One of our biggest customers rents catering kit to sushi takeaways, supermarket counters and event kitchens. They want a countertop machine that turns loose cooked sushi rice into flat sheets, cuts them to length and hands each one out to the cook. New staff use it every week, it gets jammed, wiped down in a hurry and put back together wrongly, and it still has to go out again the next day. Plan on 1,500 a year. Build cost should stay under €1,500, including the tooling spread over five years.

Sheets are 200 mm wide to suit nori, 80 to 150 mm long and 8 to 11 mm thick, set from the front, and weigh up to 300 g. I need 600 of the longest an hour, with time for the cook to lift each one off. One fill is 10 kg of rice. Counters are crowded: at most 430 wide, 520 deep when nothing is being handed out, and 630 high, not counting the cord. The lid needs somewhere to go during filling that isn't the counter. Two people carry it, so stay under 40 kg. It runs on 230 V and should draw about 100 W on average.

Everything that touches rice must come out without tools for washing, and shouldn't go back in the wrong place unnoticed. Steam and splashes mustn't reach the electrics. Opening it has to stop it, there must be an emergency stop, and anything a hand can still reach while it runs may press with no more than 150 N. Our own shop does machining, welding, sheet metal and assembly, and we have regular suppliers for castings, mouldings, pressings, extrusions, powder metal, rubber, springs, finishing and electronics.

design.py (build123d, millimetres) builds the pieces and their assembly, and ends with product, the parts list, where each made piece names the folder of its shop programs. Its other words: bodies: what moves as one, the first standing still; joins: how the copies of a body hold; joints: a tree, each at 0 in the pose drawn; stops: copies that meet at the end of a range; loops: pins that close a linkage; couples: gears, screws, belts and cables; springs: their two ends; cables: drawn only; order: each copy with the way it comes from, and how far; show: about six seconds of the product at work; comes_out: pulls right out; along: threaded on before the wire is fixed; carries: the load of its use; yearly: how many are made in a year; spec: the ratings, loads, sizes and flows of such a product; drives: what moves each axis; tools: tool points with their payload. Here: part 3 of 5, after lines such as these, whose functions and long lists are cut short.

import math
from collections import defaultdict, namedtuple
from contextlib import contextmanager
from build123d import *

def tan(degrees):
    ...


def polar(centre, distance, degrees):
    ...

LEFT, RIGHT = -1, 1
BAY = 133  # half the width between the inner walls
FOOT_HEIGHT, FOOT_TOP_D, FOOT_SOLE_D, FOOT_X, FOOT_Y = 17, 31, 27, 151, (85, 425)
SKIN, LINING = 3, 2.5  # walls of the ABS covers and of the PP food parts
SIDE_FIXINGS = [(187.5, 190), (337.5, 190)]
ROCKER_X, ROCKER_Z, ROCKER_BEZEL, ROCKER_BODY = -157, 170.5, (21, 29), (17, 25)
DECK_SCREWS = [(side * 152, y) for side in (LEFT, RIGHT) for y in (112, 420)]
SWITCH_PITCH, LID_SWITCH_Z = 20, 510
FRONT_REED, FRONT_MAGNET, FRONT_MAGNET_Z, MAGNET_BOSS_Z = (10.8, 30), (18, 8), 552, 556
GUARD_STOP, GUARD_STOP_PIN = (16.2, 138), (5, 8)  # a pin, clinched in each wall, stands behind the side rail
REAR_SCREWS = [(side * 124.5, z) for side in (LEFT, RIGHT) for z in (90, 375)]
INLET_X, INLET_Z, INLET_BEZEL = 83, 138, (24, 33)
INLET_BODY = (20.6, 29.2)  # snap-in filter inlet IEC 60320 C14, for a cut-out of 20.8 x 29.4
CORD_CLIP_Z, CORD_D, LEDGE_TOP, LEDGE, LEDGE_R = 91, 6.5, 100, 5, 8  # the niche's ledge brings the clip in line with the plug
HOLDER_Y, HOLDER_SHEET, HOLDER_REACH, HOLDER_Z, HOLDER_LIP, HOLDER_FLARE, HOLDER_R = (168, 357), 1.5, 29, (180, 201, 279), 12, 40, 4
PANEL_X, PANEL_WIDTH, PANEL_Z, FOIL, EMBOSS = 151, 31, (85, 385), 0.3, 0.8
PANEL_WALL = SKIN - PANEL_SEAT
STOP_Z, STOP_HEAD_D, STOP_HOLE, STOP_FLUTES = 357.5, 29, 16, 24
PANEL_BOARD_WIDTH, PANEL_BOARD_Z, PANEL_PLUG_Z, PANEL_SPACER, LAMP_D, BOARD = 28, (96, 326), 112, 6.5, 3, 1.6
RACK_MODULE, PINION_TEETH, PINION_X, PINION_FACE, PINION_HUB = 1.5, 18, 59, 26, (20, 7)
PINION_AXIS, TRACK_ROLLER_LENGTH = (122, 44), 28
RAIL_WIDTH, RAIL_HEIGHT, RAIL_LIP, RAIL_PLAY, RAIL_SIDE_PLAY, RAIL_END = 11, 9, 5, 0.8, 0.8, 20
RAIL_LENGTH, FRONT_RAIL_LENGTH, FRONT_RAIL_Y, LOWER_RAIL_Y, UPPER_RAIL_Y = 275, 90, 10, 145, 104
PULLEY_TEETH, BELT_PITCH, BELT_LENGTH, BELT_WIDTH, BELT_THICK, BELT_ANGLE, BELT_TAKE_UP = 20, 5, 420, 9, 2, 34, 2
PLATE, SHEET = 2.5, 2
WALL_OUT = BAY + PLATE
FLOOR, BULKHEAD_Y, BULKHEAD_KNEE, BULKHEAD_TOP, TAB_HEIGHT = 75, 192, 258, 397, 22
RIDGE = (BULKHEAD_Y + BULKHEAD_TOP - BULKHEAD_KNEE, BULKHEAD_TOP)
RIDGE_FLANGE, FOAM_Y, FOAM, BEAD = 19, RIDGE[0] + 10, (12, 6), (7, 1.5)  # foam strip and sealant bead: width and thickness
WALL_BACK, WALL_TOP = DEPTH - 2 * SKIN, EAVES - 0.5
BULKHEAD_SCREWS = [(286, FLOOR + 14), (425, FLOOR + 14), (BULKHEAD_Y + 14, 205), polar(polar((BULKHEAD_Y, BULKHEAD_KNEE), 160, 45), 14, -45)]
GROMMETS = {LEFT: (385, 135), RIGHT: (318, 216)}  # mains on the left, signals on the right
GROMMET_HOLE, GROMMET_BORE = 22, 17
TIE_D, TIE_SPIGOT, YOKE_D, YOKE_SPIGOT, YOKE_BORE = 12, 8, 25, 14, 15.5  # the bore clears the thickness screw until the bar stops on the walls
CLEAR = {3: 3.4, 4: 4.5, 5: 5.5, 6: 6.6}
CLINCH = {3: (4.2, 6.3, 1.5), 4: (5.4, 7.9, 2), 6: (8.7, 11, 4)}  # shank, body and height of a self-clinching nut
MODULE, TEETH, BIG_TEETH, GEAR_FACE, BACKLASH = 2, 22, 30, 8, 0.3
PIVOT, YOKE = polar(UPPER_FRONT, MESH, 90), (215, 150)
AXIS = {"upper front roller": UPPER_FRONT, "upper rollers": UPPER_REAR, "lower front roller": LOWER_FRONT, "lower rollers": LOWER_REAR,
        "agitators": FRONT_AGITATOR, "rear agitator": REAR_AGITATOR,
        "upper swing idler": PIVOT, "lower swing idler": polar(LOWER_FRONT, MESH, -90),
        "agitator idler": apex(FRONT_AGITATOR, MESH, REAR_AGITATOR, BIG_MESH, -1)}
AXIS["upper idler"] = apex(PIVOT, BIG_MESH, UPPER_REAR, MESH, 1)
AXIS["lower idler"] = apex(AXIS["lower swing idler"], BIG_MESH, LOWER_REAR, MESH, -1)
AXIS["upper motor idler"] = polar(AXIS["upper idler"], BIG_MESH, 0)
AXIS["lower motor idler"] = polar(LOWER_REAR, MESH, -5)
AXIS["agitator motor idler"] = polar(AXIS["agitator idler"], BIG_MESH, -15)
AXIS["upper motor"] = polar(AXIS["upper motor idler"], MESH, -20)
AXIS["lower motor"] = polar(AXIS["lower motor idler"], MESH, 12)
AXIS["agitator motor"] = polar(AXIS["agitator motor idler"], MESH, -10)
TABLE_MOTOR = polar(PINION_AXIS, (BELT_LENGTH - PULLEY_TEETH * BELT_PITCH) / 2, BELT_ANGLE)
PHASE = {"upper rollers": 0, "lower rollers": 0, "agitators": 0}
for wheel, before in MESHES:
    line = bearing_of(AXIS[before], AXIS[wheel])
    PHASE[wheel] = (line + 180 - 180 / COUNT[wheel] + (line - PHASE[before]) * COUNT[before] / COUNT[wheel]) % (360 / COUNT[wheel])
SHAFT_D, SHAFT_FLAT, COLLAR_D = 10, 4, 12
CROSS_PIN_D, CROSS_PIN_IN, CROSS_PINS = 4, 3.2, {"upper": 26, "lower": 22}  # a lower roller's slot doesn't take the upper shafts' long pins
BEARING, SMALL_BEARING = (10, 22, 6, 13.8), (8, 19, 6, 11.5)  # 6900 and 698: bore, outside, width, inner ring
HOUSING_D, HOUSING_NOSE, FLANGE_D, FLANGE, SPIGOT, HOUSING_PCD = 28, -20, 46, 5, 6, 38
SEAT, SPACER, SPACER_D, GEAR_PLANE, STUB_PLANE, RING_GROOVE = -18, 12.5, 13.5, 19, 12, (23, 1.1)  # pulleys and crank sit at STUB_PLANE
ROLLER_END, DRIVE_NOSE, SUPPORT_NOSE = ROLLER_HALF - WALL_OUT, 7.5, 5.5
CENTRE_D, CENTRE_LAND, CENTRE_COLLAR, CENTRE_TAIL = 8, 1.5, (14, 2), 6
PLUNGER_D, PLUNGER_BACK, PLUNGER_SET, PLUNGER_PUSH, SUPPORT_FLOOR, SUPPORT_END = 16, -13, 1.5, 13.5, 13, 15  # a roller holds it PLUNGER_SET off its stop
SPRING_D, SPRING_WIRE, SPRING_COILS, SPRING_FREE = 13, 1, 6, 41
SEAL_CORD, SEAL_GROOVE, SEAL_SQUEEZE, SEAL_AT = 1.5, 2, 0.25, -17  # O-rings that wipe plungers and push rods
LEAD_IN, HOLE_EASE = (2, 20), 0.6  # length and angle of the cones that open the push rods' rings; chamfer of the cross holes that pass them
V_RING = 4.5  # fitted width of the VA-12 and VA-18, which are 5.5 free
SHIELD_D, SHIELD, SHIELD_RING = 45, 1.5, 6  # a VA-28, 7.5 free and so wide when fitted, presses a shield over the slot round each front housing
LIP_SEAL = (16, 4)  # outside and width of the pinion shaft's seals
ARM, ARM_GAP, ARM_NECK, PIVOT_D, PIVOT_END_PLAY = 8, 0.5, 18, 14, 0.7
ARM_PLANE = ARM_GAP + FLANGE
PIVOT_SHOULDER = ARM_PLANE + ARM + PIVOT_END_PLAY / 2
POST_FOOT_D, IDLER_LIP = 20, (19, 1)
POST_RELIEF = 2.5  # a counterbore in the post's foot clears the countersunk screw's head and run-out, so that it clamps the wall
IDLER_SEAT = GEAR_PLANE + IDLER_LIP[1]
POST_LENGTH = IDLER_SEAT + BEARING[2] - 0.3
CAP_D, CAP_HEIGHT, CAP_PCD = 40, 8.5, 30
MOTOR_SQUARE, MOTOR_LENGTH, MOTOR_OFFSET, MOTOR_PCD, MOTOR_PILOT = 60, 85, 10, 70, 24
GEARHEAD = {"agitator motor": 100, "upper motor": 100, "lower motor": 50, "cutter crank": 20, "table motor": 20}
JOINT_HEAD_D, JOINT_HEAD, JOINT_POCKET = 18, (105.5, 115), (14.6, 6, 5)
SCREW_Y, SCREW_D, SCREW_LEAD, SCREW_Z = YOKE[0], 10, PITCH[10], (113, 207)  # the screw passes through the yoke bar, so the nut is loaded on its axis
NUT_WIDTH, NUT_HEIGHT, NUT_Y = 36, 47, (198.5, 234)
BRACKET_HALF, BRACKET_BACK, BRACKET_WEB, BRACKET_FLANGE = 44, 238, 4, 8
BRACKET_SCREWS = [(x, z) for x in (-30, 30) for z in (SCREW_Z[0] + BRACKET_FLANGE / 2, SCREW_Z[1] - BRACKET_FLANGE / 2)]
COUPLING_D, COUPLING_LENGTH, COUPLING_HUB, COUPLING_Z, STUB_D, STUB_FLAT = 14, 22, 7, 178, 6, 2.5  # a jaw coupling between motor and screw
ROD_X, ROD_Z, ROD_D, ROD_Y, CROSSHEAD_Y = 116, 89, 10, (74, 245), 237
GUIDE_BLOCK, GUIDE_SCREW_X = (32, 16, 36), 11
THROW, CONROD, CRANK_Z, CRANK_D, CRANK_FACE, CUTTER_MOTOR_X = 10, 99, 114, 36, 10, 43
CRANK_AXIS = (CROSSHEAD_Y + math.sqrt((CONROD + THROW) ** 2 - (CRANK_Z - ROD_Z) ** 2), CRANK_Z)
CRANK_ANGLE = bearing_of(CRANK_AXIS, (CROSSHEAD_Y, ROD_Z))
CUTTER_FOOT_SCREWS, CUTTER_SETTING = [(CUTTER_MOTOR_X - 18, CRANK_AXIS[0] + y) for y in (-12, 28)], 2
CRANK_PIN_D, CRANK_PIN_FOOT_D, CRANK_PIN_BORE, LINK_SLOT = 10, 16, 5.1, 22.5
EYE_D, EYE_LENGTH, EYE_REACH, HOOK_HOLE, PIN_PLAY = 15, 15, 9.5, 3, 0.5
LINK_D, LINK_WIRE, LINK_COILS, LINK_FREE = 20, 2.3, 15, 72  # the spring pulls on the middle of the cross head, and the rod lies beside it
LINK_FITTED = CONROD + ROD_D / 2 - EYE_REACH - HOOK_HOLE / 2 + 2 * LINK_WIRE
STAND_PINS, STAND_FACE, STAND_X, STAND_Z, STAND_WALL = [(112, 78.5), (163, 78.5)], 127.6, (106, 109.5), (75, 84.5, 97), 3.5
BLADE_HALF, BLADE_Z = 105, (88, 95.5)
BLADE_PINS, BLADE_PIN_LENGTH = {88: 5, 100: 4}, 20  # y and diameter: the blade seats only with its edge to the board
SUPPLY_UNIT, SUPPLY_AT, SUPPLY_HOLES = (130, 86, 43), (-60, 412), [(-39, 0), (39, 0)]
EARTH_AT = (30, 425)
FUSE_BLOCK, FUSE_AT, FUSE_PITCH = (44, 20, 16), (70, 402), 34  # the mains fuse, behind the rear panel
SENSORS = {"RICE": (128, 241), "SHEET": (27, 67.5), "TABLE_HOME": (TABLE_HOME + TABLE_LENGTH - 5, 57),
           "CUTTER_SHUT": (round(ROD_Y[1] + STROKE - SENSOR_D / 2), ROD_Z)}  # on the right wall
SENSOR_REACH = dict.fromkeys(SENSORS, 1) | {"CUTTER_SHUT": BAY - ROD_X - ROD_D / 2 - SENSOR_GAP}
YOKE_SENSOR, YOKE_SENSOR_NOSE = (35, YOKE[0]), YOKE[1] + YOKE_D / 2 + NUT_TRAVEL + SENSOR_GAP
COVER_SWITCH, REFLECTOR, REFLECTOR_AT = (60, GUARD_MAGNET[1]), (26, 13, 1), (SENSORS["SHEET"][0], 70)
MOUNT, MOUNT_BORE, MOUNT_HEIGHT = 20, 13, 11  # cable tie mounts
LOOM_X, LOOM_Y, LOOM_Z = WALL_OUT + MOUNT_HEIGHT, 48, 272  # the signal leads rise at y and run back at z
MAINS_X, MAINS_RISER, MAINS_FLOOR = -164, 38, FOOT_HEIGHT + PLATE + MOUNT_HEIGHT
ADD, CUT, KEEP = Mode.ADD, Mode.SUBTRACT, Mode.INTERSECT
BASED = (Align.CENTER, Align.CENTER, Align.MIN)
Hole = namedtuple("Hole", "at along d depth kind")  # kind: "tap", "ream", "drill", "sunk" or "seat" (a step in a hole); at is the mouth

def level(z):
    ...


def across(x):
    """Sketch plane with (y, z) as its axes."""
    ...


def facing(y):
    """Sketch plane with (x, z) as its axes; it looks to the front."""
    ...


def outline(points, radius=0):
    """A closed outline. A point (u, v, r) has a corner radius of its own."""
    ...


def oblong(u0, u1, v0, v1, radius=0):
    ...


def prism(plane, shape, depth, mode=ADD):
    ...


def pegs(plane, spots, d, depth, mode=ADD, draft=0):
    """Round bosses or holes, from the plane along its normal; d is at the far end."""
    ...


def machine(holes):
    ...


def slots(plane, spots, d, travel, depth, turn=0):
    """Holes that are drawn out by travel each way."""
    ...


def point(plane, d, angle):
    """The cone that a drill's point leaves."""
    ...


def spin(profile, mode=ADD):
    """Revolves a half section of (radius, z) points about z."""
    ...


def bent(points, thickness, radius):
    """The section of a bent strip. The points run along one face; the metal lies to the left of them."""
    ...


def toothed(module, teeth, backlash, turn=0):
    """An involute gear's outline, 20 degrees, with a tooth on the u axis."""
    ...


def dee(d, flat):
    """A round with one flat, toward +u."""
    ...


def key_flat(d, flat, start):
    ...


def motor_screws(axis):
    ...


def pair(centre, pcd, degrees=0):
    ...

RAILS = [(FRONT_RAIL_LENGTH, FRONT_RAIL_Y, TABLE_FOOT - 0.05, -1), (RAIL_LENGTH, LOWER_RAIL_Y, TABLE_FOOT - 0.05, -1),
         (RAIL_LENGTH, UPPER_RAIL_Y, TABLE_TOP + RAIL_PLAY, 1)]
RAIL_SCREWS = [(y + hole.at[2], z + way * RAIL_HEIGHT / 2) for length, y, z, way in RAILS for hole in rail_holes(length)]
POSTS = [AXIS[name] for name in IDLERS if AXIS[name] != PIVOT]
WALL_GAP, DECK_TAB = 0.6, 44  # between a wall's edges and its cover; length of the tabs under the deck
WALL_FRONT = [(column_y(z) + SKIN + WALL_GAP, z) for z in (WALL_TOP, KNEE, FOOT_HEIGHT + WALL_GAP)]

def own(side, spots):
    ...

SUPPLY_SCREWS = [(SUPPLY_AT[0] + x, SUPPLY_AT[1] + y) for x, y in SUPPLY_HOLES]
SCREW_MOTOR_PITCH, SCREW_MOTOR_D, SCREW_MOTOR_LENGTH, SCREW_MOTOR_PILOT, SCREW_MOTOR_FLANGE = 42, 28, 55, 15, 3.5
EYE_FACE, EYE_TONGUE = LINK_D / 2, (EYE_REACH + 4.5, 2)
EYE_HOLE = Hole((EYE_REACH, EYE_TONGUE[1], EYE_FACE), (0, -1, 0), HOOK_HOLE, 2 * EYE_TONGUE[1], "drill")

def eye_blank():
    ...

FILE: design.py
def make_spring_eye():
    """It turns on the crank pin, and its tongue takes the spring's hook."""
    with BuildPart() as eye:
        add(eye_blank())
        machine([EYE_HOLE])
    return eye.part


def make_slot_shield():
    """It moves with a front housing, and slides on the wall."""
    with BuildPart() as shield:
        pegs(Plane.XY, [(0, 0)], SHIELD_D, SHIELD)
        pegs(Plane.XY, [(0, 0)], HOUSING_D + 0.1, SHIELD, CUT)
    return shield.part


def make_blade_keeper():
    """A thumb screw clamps it to the left push rod. It reaches over the blade's lug, and is swung aside to free it."""
    top = BLADE_Z[1] + 0.3 + HOLDER_SHEET
    with BuildPart() as keeper:
        prism(across(-ROD_X - 6), bent([(ROD_Y[0] + 20, top), (ROD_Y[0] - HOLDER_SHEET, top), (ROD_Y[0] - HOLDER_SHEET, ROD_Z - 9)], HOLDER_SHEET,
                                       HOLDER_SHEET), ROD_X + 6 - BLADE_HALF + 3)
        pegs(facing(ROD_Y[0]), [(-ROD_X, ROD_Z)], CLEAR[4], HOLDER_SHEET, CUT)
    return keeper.part


# ================================================================ Turned pieces, but for the stand pins
def stepped(steps, start, edge=0.4):
    """Half section of a solid shaft from (diameter, end) steps along z, with both ends chamfered."""
    points, z = [], start
    for d, end in steps:
        points += [(d / 2, z), (d / 2, end)]
        z = end
    (r0, _), (r1, _) = points[0], points[-1]
    return [(0, start), (r0 - edge, start), (r0, start + edge), *points[1:-1], (r1, z - edge), (r1 - edge, z), (0, z)]


def led_in(d, start, end):
    """Half section of a rod that is pushed through an O-ring: each end has a cone, as ISO 3601-2 asks."""
    length, angle = LEAD_IN
    r, tip = d / 2, d / 2 - length * tan(angle)
    return [(0, start), (tip, start), (r, start + length), (r, end - length), (tip, end), (0, end)]

def bushed(steps, start, bore, edge=0.3):
    """The same with a through bore, whose mouths are chamfered too."""
    outer, r = stepped(steps, start, edge)[1:-1], bore / 2
    return [*outer, (r + edge, outer[-1][1]), (r, outer[-1][1] - edge), (r, start + edge), (r + edge, start)]


def end_tap(z, way, d, depth=None):
    return Hole((0, 0, z), (0, 0, way), d, depth or 3 * d, "tap")


def cross_hole(z, over, d, kind="ream"):
    return Hole((over / 2, 0, z), (-1, 0, 0), d, over, kind)


ROD_HOLES = BLADE_PINS | {CROSSHEAD_Y: 6}
FIT = 0.04  # comes off a shaft that slides in a reamed hole
SEAT_R, CAP_SEAT_R = ((bearing[1] - 0.01) / 2 for bearing in (BEARING, SMALL_BEARING))  # M7 seats
SHAFT_END, HOUSING_END = GEAR_PLANE + GEAR_FACE - 0.5, FLANGE + SPIGOT
RING_AT = SEAT + 2 * BEARING[2] + SPACER
FLANGE_TAPS = [Hole((*p, FLANGE), (0, 0, -1), 4, FLANGE, "tap") for p in pair((0, 0), HOUSING_PCD)]
HOUSING_SKIN = [(HOUSING_D / 2 - 0.5, HOUSING_NOSE), (HOUSING_D / 2, HOUSING_NOSE + 0.5), (HOUSING_D / 2, 0), (FLANGE_D / 2, 0), (FLANGE_D / 2, FLANGE),
                (HOUSING_D / 2, FLANGE), (HOUSING_D / 2, HOUSING_END - 0.5), (HOUSING_D / 2 - 0.5, HOUSING_END)]
CLIP_AT, CLIP_GROOVE = SUPPORT_END + PLUNGER_SET, (5, 0.75)  # groove for DIN 6799
PLUNGER_FRONT, PLUNGER_END, CENTRE_NECK = ROLLER_END + CENTRE_COLLAR[1], SUPPORT_FLOOR - PLUNGER_PUSH, ROLLER_END - SUPPORT_NOSE + 0.8 + CENTRE_LAND
SEAL_R = PLUNGER_D / 2 + SEAL_CORD - SEAL_SQUEEZE
PULLEY_PLANE, PULLEY_LENGTH = STUB_PLANE, 13
CRANK_X, CONROD_X = CUTTER_MOTOR_X - STUB_PLANE - CRANK_FACE, EYE_FACE + PIN_PLAY
CRANK_PIN_FOOT, CRANK_PIN_LENGTH = CRANK_X - CONROD_X - GEAR_FACE - PIN_PLAY, CRANK_X - EYE_FACE + EYE_LENGTH + PIN_PLAY
TIE_END, PIVOT_ENDS = WALL_OUT - 0.3, (-WALL_OUT - POST_LENGTH, WALL_OUT + IDLER_SEAT - 0.3)
PINION_SHAFT_END = WALL_OUT + PULLEY_PLANE + PULLEY_LENGTH - 0.5
PINION_PINS = [side * (PINION_X - PINION_FACE / 2 - PINION_HUB[1] / 2) for side in (LEFT, RIGHT)]
YOKE_HALF = WALL_OUT + ARM_PLANE
YOKE_END = YOKE_HALF + ARM - 0.3
SCREW_FOOT, SCREW_THREAD, SCREW_TOP = SCREW_Z[0] - SMALL_BEARING[2], (120, COUPLING_Z - 1), COUPLING_Z + COUPLING_HUB
SCREW_RELIEF, PIN_RELIEF, CENTRE_HOLE = 7.7, (3.8, 1.6), 2.5
SCREW_JOURNAL = SMALL_BEARING[0] + 0.01  # m5
STAND_PIN_TIP, STAND_PIN_END = STAND_X[0] - 2 - WALL_OUT, 7

# For each piece: its half section, and the holes that are drilled in it
TURNED = {
    "drive housing": ([*HOUSING_SKIN, (SEAT_R + 0.5, HOUSING_END), (SEAT_R, HOUSING_END - 0.5), (SEAT_R, RING_AT + RING_GROOVE[1]),
                       (RING_GROOVE[0] / 2, RING_AT + RING_GROOVE[1]),
                       (RING_GROOVE[0] / 2, RING_AT), (SEAT_R, RING_AT), (SEAT_R, SEAT), (8, SEAT), (8, HOUSING_NOSE)], FLANGE_TAPS),
    "support housing": ([*HOUSING_SKIN, (10, HOUSING_END), (10, SUPPORT_END), (CLEAR[6] / 2, SUPPORT_END), (CLEAR[6] / 2, SUPPORT_FLOOR),
                         (PLUNGER_D / 2, SUPPORT_FLOOR), (PLUNGER_D / 2, SEAL_AT + SEAL_GROOVE / 2), (SEAL_R, SEAL_AT + SEAL_GROOVE / 2),
                         (SEAL_R, SEAL_AT - SEAL_GROOVE / 2), (PLUNGER_D / 2, SEAL_AT - SEAL_GROOVE / 2),
                         (PLUNGER_D / 2, HOUSING_NOSE + 0.5), (PLUNGER_D / 2 + 0.5, HOUSING_NOSE)], FLANGE_TAPS),
    "roller shaft": (stepped([(SHAFT_D - FIT, ROLLER_END), (COLLAR_D, SEAT), (SHAFT_D, SHAFT_END)], ROLLER_END - DRIVE_NOSE, 0.6),
                     [end_tap(SHAFT_END, -1, 4), cross_hole(ROLLER_END - CROSS_PIN_IN, SHAFT_D, CROSS_PIN_D)]),
    "agitator shaft": (stepped([(JOINT_HEAD_D, JOINT_HEAD[1] - WALL_OUT), (COLLAR_D, SEAT), (SHAFT_D, SHAFT_END)], JOINT_HEAD[0] - WALL_OUT, 0.6),
                       [end_tap(SHAFT_END, -1, 4)]),
    "plunger": ([*stepped([(PLUNGER_D - 0.1, PLUNGER_END)], PLUNGER_FRONT)[1:-1], (SPRING_D / 2 + 0.25, PLUNGER_END), (SPRING_D / 2 + 0.25, PLUNGER_BACK),
                 (CENTRE_D / 2, PLUNGER_BACK), (CENTRE_D / 2, PLUNGER_FRONT + 0.3), (CENTRE_D / 2 + 0.3, PLUNGER_FRONT)], []),
    "centre pin": (stepped([(SHAFT_D - FIT, CENTRE_NECK), (CENTRE_D, ROLLER_END), (CENTRE_COLLAR[0], PLUNGER_FRONT), (CENTRE_D - 2 * FIT, PLUNGER_BACK),
                            (CENTRE_TAIL, CLIP_AT), (CLIP_GROOVE[0], CLIP_AT + CLIP_GROOVE[1]), (CENTRE_TAIL, CLIP_AT + 2.5)],
                           ROLLER_END - SUPPORT_NOSE, 0.8), []),
    "spacer": (bushed([(SPACER_D, SPACER)], 0, SHAFT_D + 0.1), []),
    "idler post": (stepped([(POST_FOOT_D, GEAR_PLANE - 0.5), (SPACER_D, IDLER_SEAT), (SHAFT_D, POST_LENGTH)], 0),
                   [end_tap(0, 1, 4, 12.2), Hole((0, 0, 0), (0, 0, 1), CLEAR[4], POST_RELIEF, "drill"), end_tap(POST_LENGTH, -1, 4, 11.5)]),
    "crank pin": (bushed([(CRANK_PIN_FOOT_D, CRANK_PIN_FOOT), (CRANK_PIN_D - 0.1, CRANK_PIN_LENGTH)], 0, CRANK_PIN_BORE), []),
    "pivot post": (bushed([(PIVOT_D - FIT, PIVOT_SHOULDER), (PIVOT_D + 4, GEAR_PLANE - 0.5), (SPACER_D, IDLER_SEAT)], 0, SHAFT_D + 0.1), []),
    "pivot shaft": (stepped([(SHAFT_D, -BAY), (TIE_D, BAY), (SHAFT_D, PIVOT_ENDS[1])], PIVOT_ENDS[0], 0.6),
                    [end_tap(PIVOT_ENDS[0], 1, 4), end_tap(PIVOT_ENDS[1], -1, 4)]),
    "bearing cap": ([(CAP_D / 2, 0), (CAP_D / 2, CAP_HEIGHT - 0.5), (CAP_D / 2 - 0.5, CAP_HEIGHT), (7.5, CAP_HEIGHT), (7.5, SMALL_BEARING[2] + 0.1),
                     (CAP_SEAT_R, SMALL_BEARING[2] + 0.1), (CAP_SEAT_R, 0.5), (CAP_SEAT_R + 0.5, 0)],
                    [Hole((*p, CAP_HEIGHT), (0, 0, -1), CLEAR[4], CAP_HEIGHT, "drill") for p in pair((0, 0), CAP_PCD)]),
    "cross tie": (stepped([(TIE_SPIGOT, -BAY), (TIE_D, BAY), (TIE_SPIGOT, TIE_END)], -TIE_END), [end_tap(-TIE_END, 1, 5), end_tap(TIE_END, -1, 5)]),
    "yoke bar": (stepped([(YOKE_SPIGOT - FIT, -YOKE_HALF), (YOKE_D, YOKE_HALF), (YOKE_SPIGOT - FIT, YOKE_END)], -YOKE_END, 0.3),
                 [end_tap(-YOKE_END, 1, 6, 19), end_tap(YOKE_END, -1, 6, 19), cross_hole(0, YOKE_D, YOKE_BORE, "drill")]),
    "pinion shaft": (stepped([(SMALL_BEARING[0], -WALL_OUT), (SHAFT_D - FIT, WALL_OUT), (SMALL_BEARING[0], PINION_SHAFT_END)],
                             -WALL_OUT - SMALL_BEARING[2] - 1),
                     [end_tap(PINION_SHAFT_END, -1, 4), *[cross_hole(z, SHAFT_D, 3, "drill") for z in (*PINION_PINS, 0)]]),
    "pinion": (bushed([(RACK_MODULE * (PINION_TEETH + 2), PINION_FACE), (PINION_HUB[0], PINION_FACE + PINION_HUB[1])], 0, SHAFT_D),
               [cross_hole(PINION_FACE + PINION_HUB[1] / 2, PINION_HUB[0], 3, "drill")]),
    "track roller": (bushed([(RACK_MODULE * PINION_TEETH, TRACK_ROLLER_LENGTH / 2)], -TRACK_ROLLER_LENGTH / 2, SHAFT_D, 0.8),
                     [cross_hole(0, RACK_MODULE * PINION_TEETH, 3, "drill")]),
    "thickness screw": (stepped([(SCREW_JOURNAL, SCREW_Z[0]), (SCREW_D, SCREW_Z[0] + 2), (SCREW_RELIEF, SCREW_THREAD[0]), (SCREW_D, SCREW_THREAD[1]),
                                 (STUB_D - FIT / 2, SCREW_TOP)], SCREW_FOOT), []),
    "push rod": (led_in(ROD_D - 0.1, *ROD_Y),
                 [end_tap(ROD_Y[0], 1, 4, 9.5), *[cross_hole(y, ROD_D, d) for y, d in ROD_HOLES.items()]]),
    "cross head": (stepped([(6.03, -ROD_X + ROD_D / 2), (ROD_D, ROD_X - ROD_D / 2), (6.03, ROD_X + ROD_D / 2)], -ROD_X - ROD_D / 2), []),
    "crank": (bushed([(CRANK_D, CRANK_FACE)], 0, SHAFT_D),
              [Hole((-THROW, 0, CRANK_FACE), (0, 0, -1), 5, CRANK_FACE, "tap"),
               Hole((CRANK_D / 2, 0, CRANK_FACE - 4), (-1, 0, 0), 4, CRANK_D / 2 - 3.5, "tap")]),
    "stand pin": (stepped([(5, STAND_X[1] + 0.3 - WALL_OUT), (6, -PLATE - 4), (10, -PLATE), (PIN_RELIEF[0], PIN_RELIEF[1] - PLATE), (5, STAND_PIN_END)],
                          STAND_PIN_TIP, 0.6), []),
}


def turned(name):
    profile, holes = TURNED[name]
    with BuildPart() as part:
        spin(profile)
        machine(holes)
    return part.part


def make_drive_housing():
    return turned("drive housing")


def make_support_housing():
    return turned("support housing")


def make_roller_shaft():
    with BuildPart() as shaft:
        add(turned("roller shaft"))
        key_flat(SHAFT_D, SHAFT_FLAT, GEAR_PLANE - 1)
    return shaft.part


def make_agitator_shaft():
    length, width, depth = JOINT_POCKET
    with BuildPart() as shaft:
        add(turned("agitator shaft"))
        key_flat(SHAFT_D, SHAFT_FLAT, GEAR_PLANE - 1)
        slots(level(JOINT_HEAD[0] - WALL_OUT), [(0, 0)], width, (length - width) / 2, depth, 90)
    return shaft.part


def make_plunger():
    return turned("plunger")


def make_centre_pin():
    with BuildPart() as pin:
        add(turned("centre pin"))
        point(Plane((0, 0, CLIP_AT + 2.5), z_dir=(0, 0, -1)), CENTRE_HOLE, 60)
    return pin.part


def make_pivot_shaft():
    return turned("pivot shaft")


def make_spacer():
    return turned("spacer")


def make_idler_post():
    return turned("idler post")


def make_crank_pin():
    return turned("crank pin")


def make_pivot_post():
    return turned("pivot post")


def make_bearing_cap():
    return turned("bearing cap")


def make_cross_tie():
    return turned("cross tie")


def make_yoke_bar():
    return turned("yoke bar")


PINION_FLAT = 3


def make_pinion_shaft():
    with BuildPart() as shaft:
        add(turned("pinion shaft"))
        key_flat(SMALL_BEARING[0], PINION_FLAT, WALL_OUT + PULLEY_PLANE)
    return shaft.part


PINION_BACKLASH = 0.15


def make_pinion():
    with BuildPart() as pinion:
        add(turned("pinion"))
        prism(Plane.XY, Face(Wire.make_circle(20), [toothed(RACK_MODULE, PINION_TEETH, PINION_BACKLASH).outer_wire()]), PINION_FACE, CUT)
    return pinion.part


def make_track_roller():
    return turned("track roller")


def make_thickness_screw():
    with BuildPart() as part:
        add(turned("thickness screw"))
        point(level(SCREW_FOOT), CENTRE_HOLE, 60)
        key_flat(STUB_D, STUB_FLAT, COUPLING_Z)
    return part.part


ROD_MOUTHS = [Hole((side * ROD_D / 2, 0, y), (-side, 0, 0), d, ROD_D / 2, "eased") for y, d in ROD_HOLES.items() for side in (LEFT, RIGHT)]


def make_push_rod():
    with BuildPart() as rod:
        add(turned("push rod"))
        for mouth in ROD_MOUTHS:
            point(Plane(mouth.at, z_dir=mouth.along), mouth.d + 2 * HOLE_EASE, 90)
    return rod.part


def make_cross_head():
    return turned("cross head")


def make_crank():
    return turned("crank")


def make_stand_pin():
    return turned("stand pin")


# ================================================================ Gears and blocks
def drive_gear(teeth, turn=0):
    with BuildPart() as gear:
        prism(Plane.XY, toothed(MODULE, teeth, BACKLASH, turn), GEAR_FACE)
        prism(Plane.XY, dee(SHAFT_D + 0.04, SHAFT_FLAT + 0.04), GEAR_FACE, CUT)
    return gear.part


def make_drive_gear():
    return drive_gear(TEETH)


def make_agitator_gear():
    """Its teeth are timed to its flat, so that it meshes with the shaft in the same position as the front one."""
    return drive_gear(BIG_TEETH, -PHASE["rear agitator"])


IDLER_SEAT_R = (BEARING[1] - 0.01) / 2  # M7
IDLER_BORE = [(IDLER_SEAT_R + 0.5, GEAR_FACE), (IDLER_SEAT_R, GEAR_FACE - 0.5), (IDLER_SEAT_R, IDLER_LIP[1]), (IDLER_LIP[0] / 2, IDLER_LIP[1])]


def idler_blank():
    with BuildPart() as gear:
        prism(Plane.XY, toothed(MODULE, BIG_TEETH, BACKLASH), GEAR_FACE)
        pegs(Plane.XY, [(0, 0)], IDLER_LIP[0], GEAR_FACE, CUT)
    return gear.part


def make_idler():
    with BuildPart() as gear:
        add(idler_blank())
        spin([*IDLER_BORE, (0, IDLER_LIP[1]), (0, GEAR_FACE)], CUT)
    return gear.part


NUT_SLOT = (YOKE_D + 4.5, YOKE_D + 0.1)
NUT_TAP = Hole((0, SCREW_Y, YOKE[1] + NUT_HEIGHT / 2), (0, 0, -1), SCREW_D, NUT_HEIGHT, "tap")
NUT_WALL = (NUT_HEIGHT - NUT_SLOT[1]) / 2
NUT_THREADS = [NUT_TAP._replace(at=(0, SCREW_Y, NUT_TAP.at[2] - down), depth=NUT_WALL) for down in (0, NUT_HEIGHT - NUT_WALL)]


def make_thickness_nut():
    with BuildPart() as nut:
        prism(level(YOKE[1] - NUT_HEIGHT / 2), oblong(-NUT_WIDTH / 2, NUT_WIDTH / 2, *NUT_Y), NUT_HEIGHT)
        with BuildSketch(across(-NUT_WIDTH / 2)), Locations(YOKE):
            SlotOverall(*NUT_SLOT)
        extrude(amount=NUT_WIDTH, mode=CUT)
        machine([NUT_TAP])
    return nut.part


GUIDE_HOLES = [Hole((0, 0, 0), (0, 0, 1), ROD_D, GUIDE_BLOCK[2], "ream"), *[Hole((*p, 0), (0, 0, 1), 4, 18, "tap") for p in pair((0, 0), 2 * GUIDE_SCREW_X)]]

WIPER_SEAT = Hole((0, 0, 0), (0, 0, 1), ROD_D + 2 * (SEAL_CORD - SEAL_SQUEEZE), SEAL_GROOVE, "seat")


def make_rod_guide():
    with BuildPart() as block:
        Box(*GUIDE_BLOCK, align=BASED)
        machine([*GUIDE_HOLES, WIPER_SEAT])
        point(level(WIPER_SEAT.depth), WIPER_SEAT.d, 118)
    return block.part


# ================================================================ Bought parts
def ring(bore, outside, height, foot=0):
    with BuildPart() as part:
        spin([(bore / 2, foot), (outside / 2, foot), (outside / 2, foot + height), (bore / 2, foot + height)])
    return part.part


def screw(standard, d, length):
    """Under the head at z = 0 (a countersunk one: its top)."""
    head, high = {"ISO4762": (1.5 * d + 1, d), "ISO7380": (1.9 * d, 0.55 * d), "ISO7045": (2 * d - 0.4 * (d < 4), 0.78 * d), "TAPPING": (1.9 * d, 0.82 * d),
                  "ISO10642": (2.24 * d, 0)}[standard]
    r, tip = head / 2, 0.8 * d if standard == "TAPPING" else 0.12 * d
    top = {"ISO4762": [(r, 0), (r, 0.9 * high), (0.9 * r, high)], "ISO7380": [(r, 0), (r, 0.15 * high), (0.85 * r, 0.55 * high), (0.45 * r, high)],
           "ISO10642": [(r, 0)]}.get(standard, [(r, 0), (r, 0.45 * high), (0.85 * r, 0.8 * high), (0.55 * r, high)])
    with BuildPart() as part:
        spin([(0, -length), (max(d / 2 - tip, 0.1 * d), -length), (d / 2, tip - length), (d / 2, d / 2 - r if standard == "ISO10642" else 0), *top, (0, high)])
        with BuildSketch(level(high)):
            if standard in ("ISO7045", "TAPPING"):
                Rectangle(d, 0.2 * d)
                Rectangle(0.2 * d, d)
            else:
                RegularPolygon(0.4 * d if standard == "ISO4762" else 0.33 * d, 6)
        extrude(amount=-0.4 * d, mode=CUT)
    return part.part


def hexagon(flats, height, bore):
    with BuildPart() as part:
        with BuildSketch():
            RegularPolygon(flats / 2, 6, major_radius=False)
            Circle(bore / 2, mode=CUT)
        extrude(amount=height)
    return part.part


def revolved(profile):
    with BuildPart() as part:
        spin(profile)
    return part.part


def clinch_nut(d):
    shank, body, high = CLINCH[d]
    return revolved([(d / 2, -0.9), (shank / 2, -0.9), (shank / 2, 0), (body / 2, 0), (body / 2, high), (d / 2, high)])


def v_ring(d, fitted=V_RING):
    """Stretched over its shaft. Its lip is bent back when fitted, and is drawn a few tenths into the face that it wipes."""
    k = fitted / V_RING
    return revolved([(0.48 * d + k * r, k * z) for r, z in ((0, 0), (2.4, 0), (2.9, 2.4), (1.2, 2.6), (4, 4), (3.6, V_RING + 0.4), (0, 3.2))])


def make_lip_seal():
    """Its lip looks into the bay, and is drawn into the shaft."""
    r, width, lip = LIP_SEAL[0] / 2 + 0.05, LIP_SEAL[1], SHAFT_D / 2 - 0.2
    return revolved([(r - 1, 0), (r, 0), (r, width), (lip + 1.4, width), (lip, 1), (lip + 0.7, 0.5), (lip + 1.6, width - 1.2), (r - 1, width - 1.2)])


def lock_nut_m5():
    with BuildPart() as nut:
        add(hexagon(8, 4.7, 5))
        add(ring(5, 7.2, 1.5, 4.7))
    return nut.part


def open_ring(bore, outside, height, mouth):
    with BuildPart() as part:
        add(ring(bore, outside, height))
        prism(Plane.XY, oblong(0, outside, -mouth / 2, mouth / 2), height, CUT)
    return part.part


MOTOR_TAPS = [Hole((*p, 0), (0, 0, -1), 4, 10, "tap") for p in motor_screws((0, 0))]


def make_gearmotor():
    """The mounting face lies at z = 0, and the output at the origin."""
    with BuildPart() as motor:
        half = MOTOR_SQUARE / 2
        prism(Plane.XY, oblong(MOTOR_OFFSET - half, MOTOR_OFFSET + half, -half, half, 4), -48)
        pegs(level(-MOTOR_LENGTH), [(MOTOR_OFFSET, 0)], MOTOR_SQUARE - 3, MOTOR_LENGTH - 48)
        Cylinder(MOTOR_PILOT / 2, PLATE, align=BASED)
        pegs(level(-20), [(0, 0)], SHAFT_D + 0.1, 30, CUT)
        machine(MOTOR_TAPS)
    return motor.part


def motor_shaft_tap(ratio):
    """The 20:1 motors carry a pulley or the crank, and have the shorter shaft."""
    return end_tap(PLATE + SHAFT_END - (GEAR_PLANE - STUB_PLANE) * (ratio == 20), -1, 4)


def gearmotor_shaft(ratio):
    tap = motor_shaft_tap(ratio)
    with BuildPart() as shaft:
        spin(stepped([(SHAFT_D, tap.at[2])], -19.9))
        key_flat(SHAFT_D, SHAFT_FLAT, tap.at[2] - SHAFT_END + GEAR_PLANE)
        machine([tap])
    return shaft.part


def make_screw_motor():
    with BuildPart() as motor:
        with BuildSketch():
            SlotCenterToCenter(SCREW_MOTOR_PITCH, 11)
        extrude(amount=SCREW_MOTOR_FLANGE)
        Cylinder(SCREW_MOTOR_D / 2, SCREW_MOTOR_LENGTH, align=BASED)
        pegs(level(-2), [(0, 0)], SCREW_MOTOR_PILOT - FIT, 2)
        pegs(level(-2), [(0, 0)], STUB_D + 0.1, 16, CUT)
        pegs(Plane.XY, pair((0, 0), SCREW_MOTOR_PITCH), CLEAR[4], 4, CUT)
    return motor.part


def make_screw_motor_shaft():
    with BuildPart() as shaft:
        spin(stepped([(STUB_D, 13.9)], -14))
        prism(level(-15), oblong(STUB_FLAT, STUB_D, -STUB_D, STUB_D), 11, CUT)
    return shaft.part


COUPLING_TAP = Hole((COUPLING_D / 2, 0, COUPLING_HUB / 2), (-1, 0, 0), 3, COUPLING_D / 2 - 2, "tap")


def claws(foot, middles, half, bore):
    """Sectors of the coupling's section, as long as a hub."""
    with BuildPart() as part:
        for middle in middles:
            prism(level(foot), outline([(0, 0), *[polar((0, 0), COUPLING_D, middle + way * half) for way in (-1, 1)]]), COUPLING_HUB)
            add(ring(bore, COUPLING_D, COUPLING_HUB, foot), mode=KEEP)
    return part.part


def make_coupling_hub():
    with BuildPart() as hub:
        add(ring(STUB_D, COUPLING_D, COUPLING_HUB))
        add(claws(COUPLING_HUB, (45, 225), 25, STUB_D + 1))
        machine([COUPLING_TAP])
    return hub.part


def make_coupling_spider():
    foot = (COUPLING_LENGTH - COUPLING_HUB) / 2
    with BuildPart() as spider:
        add(ring(3, STUB_D + 0.8, COUPLING_HUB, foot))
        add(claws(foot, (0, 90, 180, 270), 20, STUB_D))
    return spider.part


PULLEY_R = PULLEY_TEETH * BELT_PITCH / math.pi / 2 - 0.6


def pulley(bore, flat):
    with BuildPart() as part:
        spin([(0, 0), (PULLEY_R + 2.5, 0), (PULLEY_R + 2.5, 1), (PULLEY_R, 1), (PULLEY_R, PULLEY_LENGTH - 1), (PULLEY_R + 2.5, PULLEY_LENGTH - 1),
              (PULLEY_R + 2.5, PULLEY_LENGTH), (0, PULLEY_LENGTH)])
        prism(Plane.XY, dee(bore + 0.02, flat + 0.02), PULLEY_LENGTH, CUT)
    return part.part


def make_belt():
    span = math.dist(PINION_AXIS, TABLE_MOTOR)
    with BuildPart() as belt:
        with BuildSketch():
            SlotCenterToCenter(span, 2 * (PULLEY_R + BELT_THICK))
            SlotCenterToCenter(span, 2 * PULLEY_R + 0.04, mode=CUT)
        extrude(amount=BELT_WIDTH)
    return belt.part


def make_tie_mount():
    """The leads pass along its x axis."""
    with BuildPart() as mount:
        Box(MOUNT, MOUNT, 4, align=BASED)
        pegs(across(-2), [(0, MOUNT_HEIGHT)], MOUNT_BORE + 2.5, 4)
        pegs(across(-2), [(0, MOUNT_HEIGHT)], MOUNT_BORE, 4, CUT)
    return mount.part


def thumb_screw(length):
    return revolved(stepped([(4, 0), (16, 3.5)], -length))


def o_ring(seat):
    """For a groove of this diameter."""
    with BuildPart() as part:
        Torus((seat - SEAL_CORD) / 2, SEAL_CORD / 2)
    return part.part


def make_foam_strip():
    with BuildPart() as strip:
        Box(2 * BAY - 0.4, *FOAM, align=BASED)
    return strip.part


def sealant_bead(side):
    """It closes the joint between bulkhead and wall, and the reliefs of the tabs; it is laid round two screw heads."""
    width, thick = BEAD
    with BuildPart() as bead:
        prism(across(min(side * BAY, side * (BAY - width))),
              bent([(BULKHEAD_Y, FLOOR + 2 * SHEET), (BULKHEAD_Y, BULKHEAD_KNEE), polar(RIDGE, -2, 45)], thick, 2 * SHEET), width)
        pegs(facing(BULKHEAD_Y), [(side * (ROD_X + GUIDE_SCREW_X), ROD_Z)], 8, thick, CUT)
        pegs(across(min(side * BAY, side * (BAY - 2.5))), SIDE_FIXINGS[:1], 8, 2.5, CUT)
    return bead.part


def make_column_bead():
    """It fills the gap between a wall's front edge and the column."""
    with BuildPart() as bead:
        prism(across(-PLATE / 2), outline([*WALL_FRONT, *[(y - WALL_GAP, z) for y, z in WALL_FRONT[::-1]]]), PLATE)
    return bead.part


def make_tab_bead():
    """It closes the reliefs of a wall's front tab, under the deck's rib."""
    with BuildPart() as bead:
        Box(DECK_TAB + 4 * PLATE, BEAD[0] + 2, BEAD[1], align=BASED)
    return bead.part


def make_front_magnet():
    """It sits over the lid's boss, and sinks the screw's head."""
    (d, high), seat = FRONT_MAGNET, MAGNET_BOSS_Z - FRONT_MAGNET_Z
    return revolved([(3.1, 0), (d / 2, 0, 1), (d / 2, high), (3.5, high), (3.5, seat), (1.6, seat), (1.6, seat - 1.2), (3.1, seat - 1.2)])


def make_light_pipe():
    return revolved(stepped([(LAMP_D, -PANEL_WALL - 1), (LAMP_D + 1.2, -PANEL_WALL), (LAMP_D + 0.04, FOIL + 0.3)], -7.3))


def flat_pack(size, pitch, d):
    """A reed switch or its magnet: a block with two holes."""
    with BuildPart() as part:
        prism(Plane.XY, oblong(-size[0] / 2, size[0] / 2, -size[1] / 2, size[1] / 2, 2), size[2])
        pegs(Plane.XY, pair((0, 0), pitch), d, size[2], CUT)
    return part.part


def snap_in(bezel, body, depth, wall):
    """A panel part whose two sprung barbs catch behind the wall."""
    with BuildPart() as part:
        prism(Plane.XY, oblong(-bezel[0] / 2, bezel[0] / 2, -bezel[1] / 2, bezel[1] / 2, 1.5), 2)
        prism(Plane.XY, oblong(-body[0] / 2, body[0] / 2, -body[1] / 2, body[1] / 2, 1.5), -depth)
        for way in (1, -1):
            v = body[1] / 2
            prism(across(-4), outline([(way * (v - 1), -wall - 0.05), (way * (v + 0.6), -wall - 0.05), (way * (v - 0.1), -wall - 6),
                                       (way * (v - 1), -wall - 6)]), 8)
            prism(across(-5), oblong(*sorted((way * (v - 2.2), way * (v - 1))), -wall - 9, -0.5), 10, CUT)
    return part.part


def make_rocker():
    with BuildPart() as rocker:
        add(snap_in(ROCKER_BEZEL, ROCKER_BODY, 18, SKIN))
        prism(level(2), oblong(-8, 8, -11, 11, 1), 1.8)  # the collar round the rocker
        prism(level(2), oblong(-6.8, 6.8, -9.8, 9.8, 0.5), 1.8, CUT)
        prism(across(-6), outline([(-9, 2), (9, 2), (9, 2.6), (1, 4), (-8, 7.5, 0.8)]), 12)
        for u in (-5, 5):
            for v in (-5, 5):
                prism(level(-18), oblong(u - 2.4, u + 2.4, v - 0.4, v + 0.4), -7)
    return rocker.part


def make_inlet():
    with BuildPart() as inlet:
        add(snap_in(INLET_BEZEL, INLET_BODY, 34, SKIN))
        prism(level(2), oblong(-8.2, 8.2, -12.2, 12.2, 2), -17, CUT)  # IEC 60320 C14
    return inlet.part


FUSE_TAPS = [Hole((*p, 0), (0, 0, 1), 3, 6, "tap") for p in pair((0, 0), FUSE_PITCH)]


def make_fuse_block():
    with BuildPart() as block:
        Box(*FUSE_BLOCK, align=BASED)
        prism(level(FUSE_BLOCK[2]), oblong(-4, 4, -9, 9, 1), 12)  # the carrier of the 5 x 20 fuse pulls out upward
        machine(FUSE_TAPS)
    return block.part


def make_mains_plug():
    with BuildPart() as plug:
        prism(level(2), oblong(-8.22, 8.22, -12.2, 12.2, 2), -16)  # IEC 60320 C13
        prism(level(2), oblong(-11, 11, -15, 15, 4), 18)
        pegs(Plane((0, -14, 10), z_dir=(0, -1, 0)), [(0, 0)], 10, 22, draft=2)
    return plug.part


def make_cord_clip():
    with BuildPart() as clip:
        prism(Plane.XY, oblong(-16.5, 5, -4.5, 4.5, 1), 1.5)
        pegs(Plane((-12, -4.5, 5), z_dir=(0, 1, 0)), [(0, 0)], 9.6, 9)
        pegs(Plane((-12, -4.5, 5), z_dir=(0, 1, 0)), [(0, 0)], CORD_D, 9, CUT)
        pegs(Plane.XY, [(0, 0)], CLEAR[3], 2, CUT)
    return clip.part


def make_power_supply():
    with BuildPart() as unit:
        length, width, high = SUPPLY_UNIT
        Box(*SUPPLY_UNIT, align=BASED)
        prism(level(high), oblong(length / 2 - 14, length, -width / 2 + 2, width), -high / 2, CUT)  # terminal strip
        pegs(Plane.XY, SUPPLY_HOLES, 3, 5, CUT)
    return unit.part


def make_foot():
    return revolved([(6, 0), (FOOT_SOLE_D / 2, 0, 1.5), (FOOT_TOP_D / 2, FOOT_HEIGHT), (3.2, FOOT_HEIGHT), (3.2, FOOT_HEIGHT - 8), (6, FOOT_HEIGHT - 8)])


def make_grommet():
    return revolved([(GROMMET_BORE / 2, -2), (12.2, -2), (12.2, 0), (GROMMET_HOLE / 2, 0), (GROMMET_HOLE / 2, PLATE), (13.5, PLATE), (13.5, PLATE + 2),
                     (GROMMET_BORE / 2, PLATE + 2)])


def make_stop_body():
    return revolved([(0, -32), (7.5, -32), (7.5, -12), (STOP_HOLE / 2, -12), (STOP_HOLE / 2, 0), (11, 0), (11, 6), (0, 6)])


def make_stop_head():
    r = STOP_HEAD_D / 2
    with BuildPart() as head:
        spin([(0, 6), (r - 1, 6), (r, 7), (r, 16, 2), (8, 17.5), (7.5, 17), (0, 17.6)])
        pegs(level(6), [polar((0, 0), r + 0.5, 360 * k / STOP_FLUTES) for k in range(STOP_FLUTES)], 2, 6, CUT)
    return head.part


def make_earth_lug():
    with BuildPart() as lug:
        add(ring(4.3, 8.5, 0.8))
        prism(Plane.XY, oblong(3.5, 14, -2, 2), 0.8)
        prism(Plane.XY, oblong(8, 14, -2, 2), 3.5)
    return lug.part


# ================================================================ Assembly: where each copy stands, and when it goes in
X, Y, Z = Vector(1, 0, 0), Vector(0, 1, 0), Vector(0, 0, 1)
PLACES, BODIES, JOINS, STEPS = defaultdict(list), defaultdict(list), [], [[]]
GEAR_OF, POST_OF, HOUSING_OF = {}, {}, {}


def aim(point, z_dir, x_dir=None):
    return Plane(point, x_dir=x_dir, z_dir=z_dir).location


def outward(side, axis, w=0, turn=0):
    """On an axis, w beyond the outer face of an inner wall, with z pointing away from the bay."""
    return aim((side * (WALL_OUT + w), *axis), X * side, (0, *polar((0, 0), 1, turn)))


def inward(side, axis, proud=0):
    """On the inner face of a wall, with z pointing into the bay."""
    return aim((side * (BAY - proud), *axis), X * -side, Y)


def copy(piece, place, body="frame"):
    PLACES[piece].append(place)
    BODIES[body].append(name := f"{piece}-{len(PLACES[piece])}")
    return name


def step(names, way=None, travel=60, **more):
    STEPS[-1].append({"put": names, **({} if way is None else {"from": [round(v, 4) for v in way], "travel": travel}), **more})


def fit(piece, places, way=1, body="frame", travel=60, **more):
    """Puts copies in, from the side given; 1 and -1 stand for the copy's own z axis."""
    places = places if isinstance(places, list) else [places]
    names = [copy(piece, place, body) for place in places]
    step(names, Plane(places[0]).z_dir * way if way in (1, -1) else way, travel, **more)
    return names[0] if len(names) == 1 else names


def join(kind, names, other):
    JOINS.extend([name, other, kind] for name in (names if isinstance(names, list) else [names]))


@contextmanager
def bench(name, way, travel=120, **more):
    """What is fitted inside is built aside first, and then goes in as one."""
    STEPS.append([])
    yield
    steps = STEPS.pop()
    STEPS[-1].append({"group": name, "steps": steps})
    step(["@" + name], way, travel, **more)

def fit_bearing(kind, place, way, outer_body, inner_body):
    outer, inner = copy(kind + " outer ring", place, outer_body), copy(kind + " inner ring", place, inner_body)
    step([outer, inner], way, 40)
    return outer, inner


def fit_end_screw(place, body, screw="Cap screw M4x10, thread lock", washer="Thick washer M4", thick=1.6):
    fit(washer, place, body=body)
    fit(screw, place * Pos(0, 0, thick), body=body)


def fit_drive_joint(name, still, way):
    """A shaft in two bearings and a flanged housing, on the left wall or swing arm."""
    axis, roller, swings = AXIS[name], "roller" in name, still != "frame"
    at = lambda w, turn=PHASE[name] * roller: outward(LEFT, axis, w + ARM_GAP * swings, turn)
    with bench(name + " joint", way):
        housing = HOUSING_OF[name, LEFT] = fit("Drive housing", at(0, 90 * swings), None, still)
        first = fit_bearing("Bearing", at(SEAT), -X, still, name)
        fit("Spacer", at(SEAT + BEARING[2]), body=name)
        second = fit_bearing("Bearing", at(RING_AT - BEARING[2]), -X, still, name)
        join("press", [first[0], second[0]], housing)
        join("snap", fit("Bore circlip", at(RING_AT + 0.05), body=still), housing)
        with bench(name + " shaft", X):
            shaft = fit("Roller shaft" if roller else "Agitator shaft", at(0), None, name)
            join("press", fit("V-ring" if roller else "Large V-ring", at(HOUSING_NOSE - V_RING), body=name), shaft)
            if roller:
                which = name.split()[0]
                place = at(ROLLER_END - CROSS_PIN_IN) * Rot(0, 90, 0) * Pos(0, 0, -CROSS_PINS[which] / 2)
                join("press", fit("Cross pin" if which == "lower" else "Long cross pin", place, body=name), shaft)
        join("press", [first[1], second[1]], shaft)
        fit("Spacer", at(RING_AT), body=name)


Support = namedtuple("Support", "joint on x range housing spring plunger pin clip")
SUPPORTS = {}


def fit_support_joint(name, still, way):
    """A sprung plunger with its centre pin, on the right wall or swing arm. The arms stand further apart than the walls, which a shim makes up."""
    axis, shift, body = AXIS[name], ARM_GAP * (still != "frame"), name + " plunger"
    at = lambda w: outward(RIGHT, axis, w - shift)
    with bench(name + " support", way):
        housing = HOUSING_OF[name, RIGHT] = fit("Support housing", outward(RIGHT, axis, shift, 90 * bool(shift)), None, still)
        fit("Plunger seal", outward(RIGHT, axis, SEAL_AT + shift), -1, still)
        if shift:
            fit("Spring shim", at(SUPPORT_FLOOR), -1, still)
        spring = fit("Plunger spring", at(PLUNGER_BACK), -1, still)
        plunger = fit("Plunger", at(0), -1, body, 80)
        pin = fit("Centre pin", at(0), -1, body, 80)  # it turns in the plunger as the roller does
        clip = fit("E-clip", at(CLIP_AT), -Y, body, 20)
        join("snap", clip, pin)
    SUPPORTS[name] = Support(body, still, WALL_OUT - shift, [2 * shift - PLUNGER_SET, 2 * shift + PLUNGER_PUSH], housing, spring, plunger, pin, clip)


def fit_gearmotor(name, face, way):
    case, shaft = copy(f"Gear motor {GEARHEAD[name]}", face), copy(f"Motor shaft {GEARHEAD[name]}", face * Rot(0, 0, -PHASE.get(name, 0)), name)
    step([case, shaft], way, 120)
    fit("Cap screw M4x10, thread lock", [face * Pos(*p, PLATE) for p in motor_screws((0, 0))])
    MOTORS[name] = [case, shaft]


MOTORS = {}


def fit_sensor(piece, place, reach, sheet=PLATE):
    """place: on the sheet's outer face; the sensor's nose stands so far beyond the other face, and a nut locks it there."""
    fit(piece, place * Pos(0, 0, -sheet - reach))
    fit("Thin nut M8x1", place)


def clinch(d, places, sheet):
    join("press", fit(f"Clinch nut M{d}", places, travel=20), sheet)


def fit_wall(side):
    wall = fit("Left wall" if side == LEFT else "Right wall", Pos(), None)
    clinch(6, [Pos(side * FOOT_X, y, FOOT_HEIGHT + PLATE) for y in FOOT_Y], wall)
    clinch(4, [outward(side, p) for p in RAIL_SCREWS], wall)
    clinch(4, [inward(side, p) for p in pair(PINION_AXIS, CAP_PCD)], wall)
    clinch(4, [UNDER(*p, WALL_TOP - PLATE) for p in own(side, DECK_SCREWS)], wall)
    clinch(4, [aim((x, WALL_BACK - PLATE, z), -Y, X) for x, z in own(side, REAR_SCREWS)], wall)
    join("press", fit("Stop pin", inward(side, GUARD_STOP, -PLATE), -1, travel=20), wall)
    fit("Foot", [Pos(side * FOOT_X, y, 0) for y in FOOT_Y], -1)
    fit("Cap screw M6x16, thread lock", [aim((side * FOOT_X, y, FOOT_HEIGHT - 8), -Z) for y in FOOT_Y])
    join("snap", fit("Grommet", outward(side, GROMMETS[side], -PLATE)), wall)
    fit("Stand pin", [outward(side, p) for p in STAND_PINS], -1)
    fit("Lock nut M5", [outward(side, p) for p in STAND_PINS])
    if side == LEFT:
        POST_OF.update(zip(POSTS, fit("Idler post", [outward(side, p) for p in POSTS])))
        fit("Countersunk screw M4x12, thread lock", [inward(side, p) for p in POSTS])
    for length, y, z, way in RAILS:
        start, along = (y, Y) if way * side > 0 else (y + length, -Y)
        fit("Table rail" if length == RAIL_LENGTH else "Front rail", aim((side * BAY, start, z), along, Z * -way), X * -side)
    fit("Button screw M4x16", [inward(side, p, RAIL_WIDTH) for p in RAIL_SCREWS])
    for name in ["upper rollers", "lower rollers"] + ["agitators", "rear agitator"] * (side == LEFT):
        (fit_drive_joint if side == LEFT else fit_support_joint)(name, "frame", X * side)
        fit("Button screw M4x8, thread lock", [inward(side, p) for p in pair(AXIS[name], HOUSING_PCD)])
    for name in [name for name in AXIS if name.endswith("motor")] if side == LEFT else ["table motor"]:
        fit_gearmotor(name, outward(side, AXIS.get(name, TABLE_MOTOR), -PLATE), X * -side)
    fit("Standoff M4x30", [outward(side, p, turn=30) for p in SIDE_FIXINGS])
    fit("Button screw M4x8, thread lock", [inward(side, p) for p in SIDE_FIXINGS])
    if side == LEFT:
        join("glue", fit("Reflector", inward(side, REFLECTOR_AT)), wall)
        join("glue", fit("Tie mount", outward(side, (MAINS_RISER, 85), turn=90)), wall)
        join("glue", fit("Tie mount", [aim((MAINS_X, y, FOOT_HEIGHT + PLATE), Z, Y) for y in (262, 330)], travel=20), wall)
    else:
        for name, axis in SENSORS.items():
            fit_sensor({"CUTTER_SHUT": "Proximity switch", "SHEET": "Light sensor"}.get(name, "Diffuse sensor"), outward(side, axis), SENSOR_REACH[name])
        clinch(3, [inward(side, p) for p in pair(COVER_SWITCH, SWITCH_PITCH)], wall)
        fit("Reed switch", outward(side, COVER_SWITCH))
        fit("Pan screw M3x10", [outward(side, p, REED[2]) for p in pair(COVER_SWITCH, SWITCH_PITCH)])
        mounts = [((LOOM_Y, 150), 90), ((LOOM_Y, 240), 90), ((120, LOOM_Z), 0), ((240, LOOM_Z), 0), ((GROMMETS[side][0], 155), 90)]
        join("glue", fit("Tie mount", [outward(side, p, turn=turn) for p, turn in mounts]), wall)
    return wall


REED, LID_MAGNET = (28, 14, 5.5), (48, 14, 6)
UNDER = lambda x, y, z: aim((x, y, z), -Z, X)
FROM_BAY = lambda x, z: aim((x, BULKHEAD_Y, z), -Y, X)

# ---- The dry room: bulkhead, cutter drive, thickness screw and power supply
bulkhead = fit("Bulkhead", Pos(), None)
for side in (LEFT, RIGHT):
    clinch(4, [inward(side, p, SHEET) for p in BULKHEAD_SCREWS], bulkhead)
for side in (LEFT, RIGHT):
    with bench(f"rod guide {side:+d}", Y, 30):
        place = aim((side * ROD_X, BULKHEAD_Y + SHEET, ROD_Z), Y, X)
        fit("Rod guide", place, None)
        fit("Rod seal", place * Pos(0, 0, SEAL_GROOVE / 2), -1)
fit("Button screw M4x16", [FROM_BAY(*p) for side in (LEFT, RIGHT) for p in pair((side * ROD_X, ROD_Z), 2 * GUIDE_SCREW_X)])
with bench("thickness unit", Y, 300):
    fit("Screw bracket", Pos(), None)
    with bench("screw foot", -Z):
        cap = fit("Bearing cap", UNDER(0, SCREW_Y, SCREW_Z[0]), None)
        outer, inner = fit_bearing("Small bearing", UNDER(0, SCREW_Y, SCREW_Z[0] - 0.1), Z, "frame", "thickness screw")
        join("press", outer, cap)
    fit("Cap screw M4x16, thread lock", [UNDER(*p, SCREW_Z[0] - CAP_HEIGHT) for p in pair((0, SCREW_Y), CAP_PCD)])
    nut = fit("Thickness nut", Pos(), Y, "thickness", 80)
    fit("Yoke bar", aim((0, *YOKE), X, Z), body="swing arms", travel=200)
    on_screw = lambda z: aim((0, SCREW_Y, z), Z, Y)  # the flats look to the open back
    lead_screw = fit("Thickness screw", on_screw(-0.1), body="thickness screw", travel=110)
    join("press", inner, lead_screw)
    hubs = [on_screw(COUPLING_Z), on_screw(COUPLING_Z + COUPLING_LENGTH) * Rot(180, 0, 0)]
    step([*[copy("Coupling hub", hub, "thickness screw") for hub in hubs], copy("Coupling spider", hubs[0], "thickness screw")], Z, 40)
    MOTORS["thickness"] = [copy("Screw motor", Pos(0, SCREW_Y, SCREW_Z[1])), copy("Screw motor shaft", on_screw(SCREW_Z[1]), "thickness screw")]
    step(MOTORS["thickness"], Z, 80)
    fit("Cap screw M4x10, thread lock", [Pos(*p, SCREW_Z[1] + SCREW_MOTOR_FLANGE) for p in pair((0, SCREW_Y), SCREW_MOTOR_PITCH)], travel=80)
    fit("Set screw M3x4, thread lock", [hub * aim((STUB_FLAT + 4, 0, COUPLING_HUB / 2), X) for hub in hubs], body="thickness screw")
    fit_sensor("Long proximity switch", Pos(*YOKE_SENSOR, SCREW_Z[1]), SCREW_Z[1] - BRACKET_FLANGE - YOKE_SENSOR_NOSE, BRACKET_FLANGE)
fit("Button screw M4x12, thread lock", [FROM_BAY(*p) for p in BRACKET_SCREWS])
CRANK_PIN = polar(CRANK_AXIS, THROW, CRANK_ANGLE)
ROD_PLACES = [aim((side * ROD_X, 0, ROD_Z), Y, X) for side in (LEFT, RIGHT)]
with bench("cutter yoke", Y, 400):
    cross_head = fit("Cross head", aim((0, CROSSHEAD_Y, ROD_Z), X, Y), None, "cutter")
    fit("Connecting rod", aim((CONROD_X, *CRANK_PIN), X, (0, *polar((0, 0), 1, CRANK_ANGLE))), X, "connecting rod", 150)
    push_rods = [fit("Push rod", place, X * side, "cutter") for side, place in zip((LEFT, RIGHT), ROD_PLACES)]
    join("press", push_rods, cross_head)
blade_pins = [fit("Blade pin" if d == 4 else "Thick blade pin", aim((side * (ROD_X + ROD_D / 2), y, ROD_Z), X * -side), body="cutter")
              for side in (LEFT, RIGHT) for y, d in BLADE_PINS.items()]
join("press", blade_pins[:2], push_rods[0])
join("press", blade_pins[2:], push_rods[1])
PHASE["cutter crank"] = CRANK_ANGLE + 180
with bench("cutter motor", X, 200):
    bracket = fit("Cutter bracket", Pos(), None)
    clinch(4, [Pos(*p, FLOOR + SHEET + PLATE) for p in CUTTER_FOOT_SCREWS], bracket)
    fit_gearmotor("cutter crank", aim((CUTTER_MOTOR_X, *CRANK_AXIS), -X, Y), X)
    crank_place = aim((CRANK_X + CRANK_FACE, *CRANK_AXIS), -X, (0, *polar((0, 0), 1, PHASE["cutter crank"])))
    fit("Crank", crank_place, body="cutter crank")
    fit("Set screw M4x10, thread lock", crank_place * aim((SHAFT_FLAT + 10, 0, CRANK_FACE - 4), X), body="cutter crank")
    fit("Crank pin", aim((CRANK_X, *CRANK_PIN), -X, Y), body="cutter crank")
fit("Button screw M4x8, thread lock", [UNDER(*p, FLOOR) for p in CUTTER_FOOT_SCREWS])
fit("Spring eye", aim((EYE_FACE, *CRANK_PIN), -X, (0, *polar((0, 0), 1, CRANK_ANGLE))), body="connecting rod")
fit_end_screw(aim((CRANK_X - CRANK_PIN_LENGTH, *CRANK_PIN), -X, Y), "cutter crank", "Cap screw M5x35, thread lock", "Large washer M5", 1.2)
# One hook of the spring goes through the eye, the other round the cross head.
LINK_ENDS = [(0, *polar(CRANK_PIN, CONROD + ROD_D / 2 + LINK_WIRE - back, CRANK_ANGLE)) for back in (LINK_FITTED, 0)]
link = fit("Cutter spring", aim(LINK_ENDS[0], Vector(LINK_ENDS[1]) - Vector(LINK_ENDS[0]), X), -X, "connecting rod", 30)
fit("Power supply", Pos(*SUPPLY_AT, FLOOR + SHEET))
fit("Fuse block", Pos(*FUSE_AT, FLOOR + SHEET))
fit("Pan screw M3x6", [UNDER(*p, FLOOR) for p in (*SUPPLY_SCREWS, *pair(FUSE_AT, FUSE_PITCH))])
fit("Button screw M4x12", UNDER(*EARTH_AT, FLOOR))
EARTH_TIERS = (FLOOR + SHEET, FLOOR + SHEET + 4.5)  # the inlet's earth lies under a nut of its own; the power supply's above it
for z, turn in zip(EARTH_TIERS, (0, 90)):
    fit("Earth lug", Pos(*EARTH_AT, z) * Rot(0, 0, turn))
    fit("Toothed washer M4", Pos(*EARTH_AT, z + 0.8))
    fit("Nut M4", Pos(*EARTH_AT, z + 1.3))

# ---- Left wall, everything that spans the bay, right wall
with bench("left wall", -X, 300):
    walls = {LEFT: fit_wall(LEFT)}
fit("Button screw M4x8, thread lock", [outward(LEFT, p) for p in BULKHEAD_SCREWS])
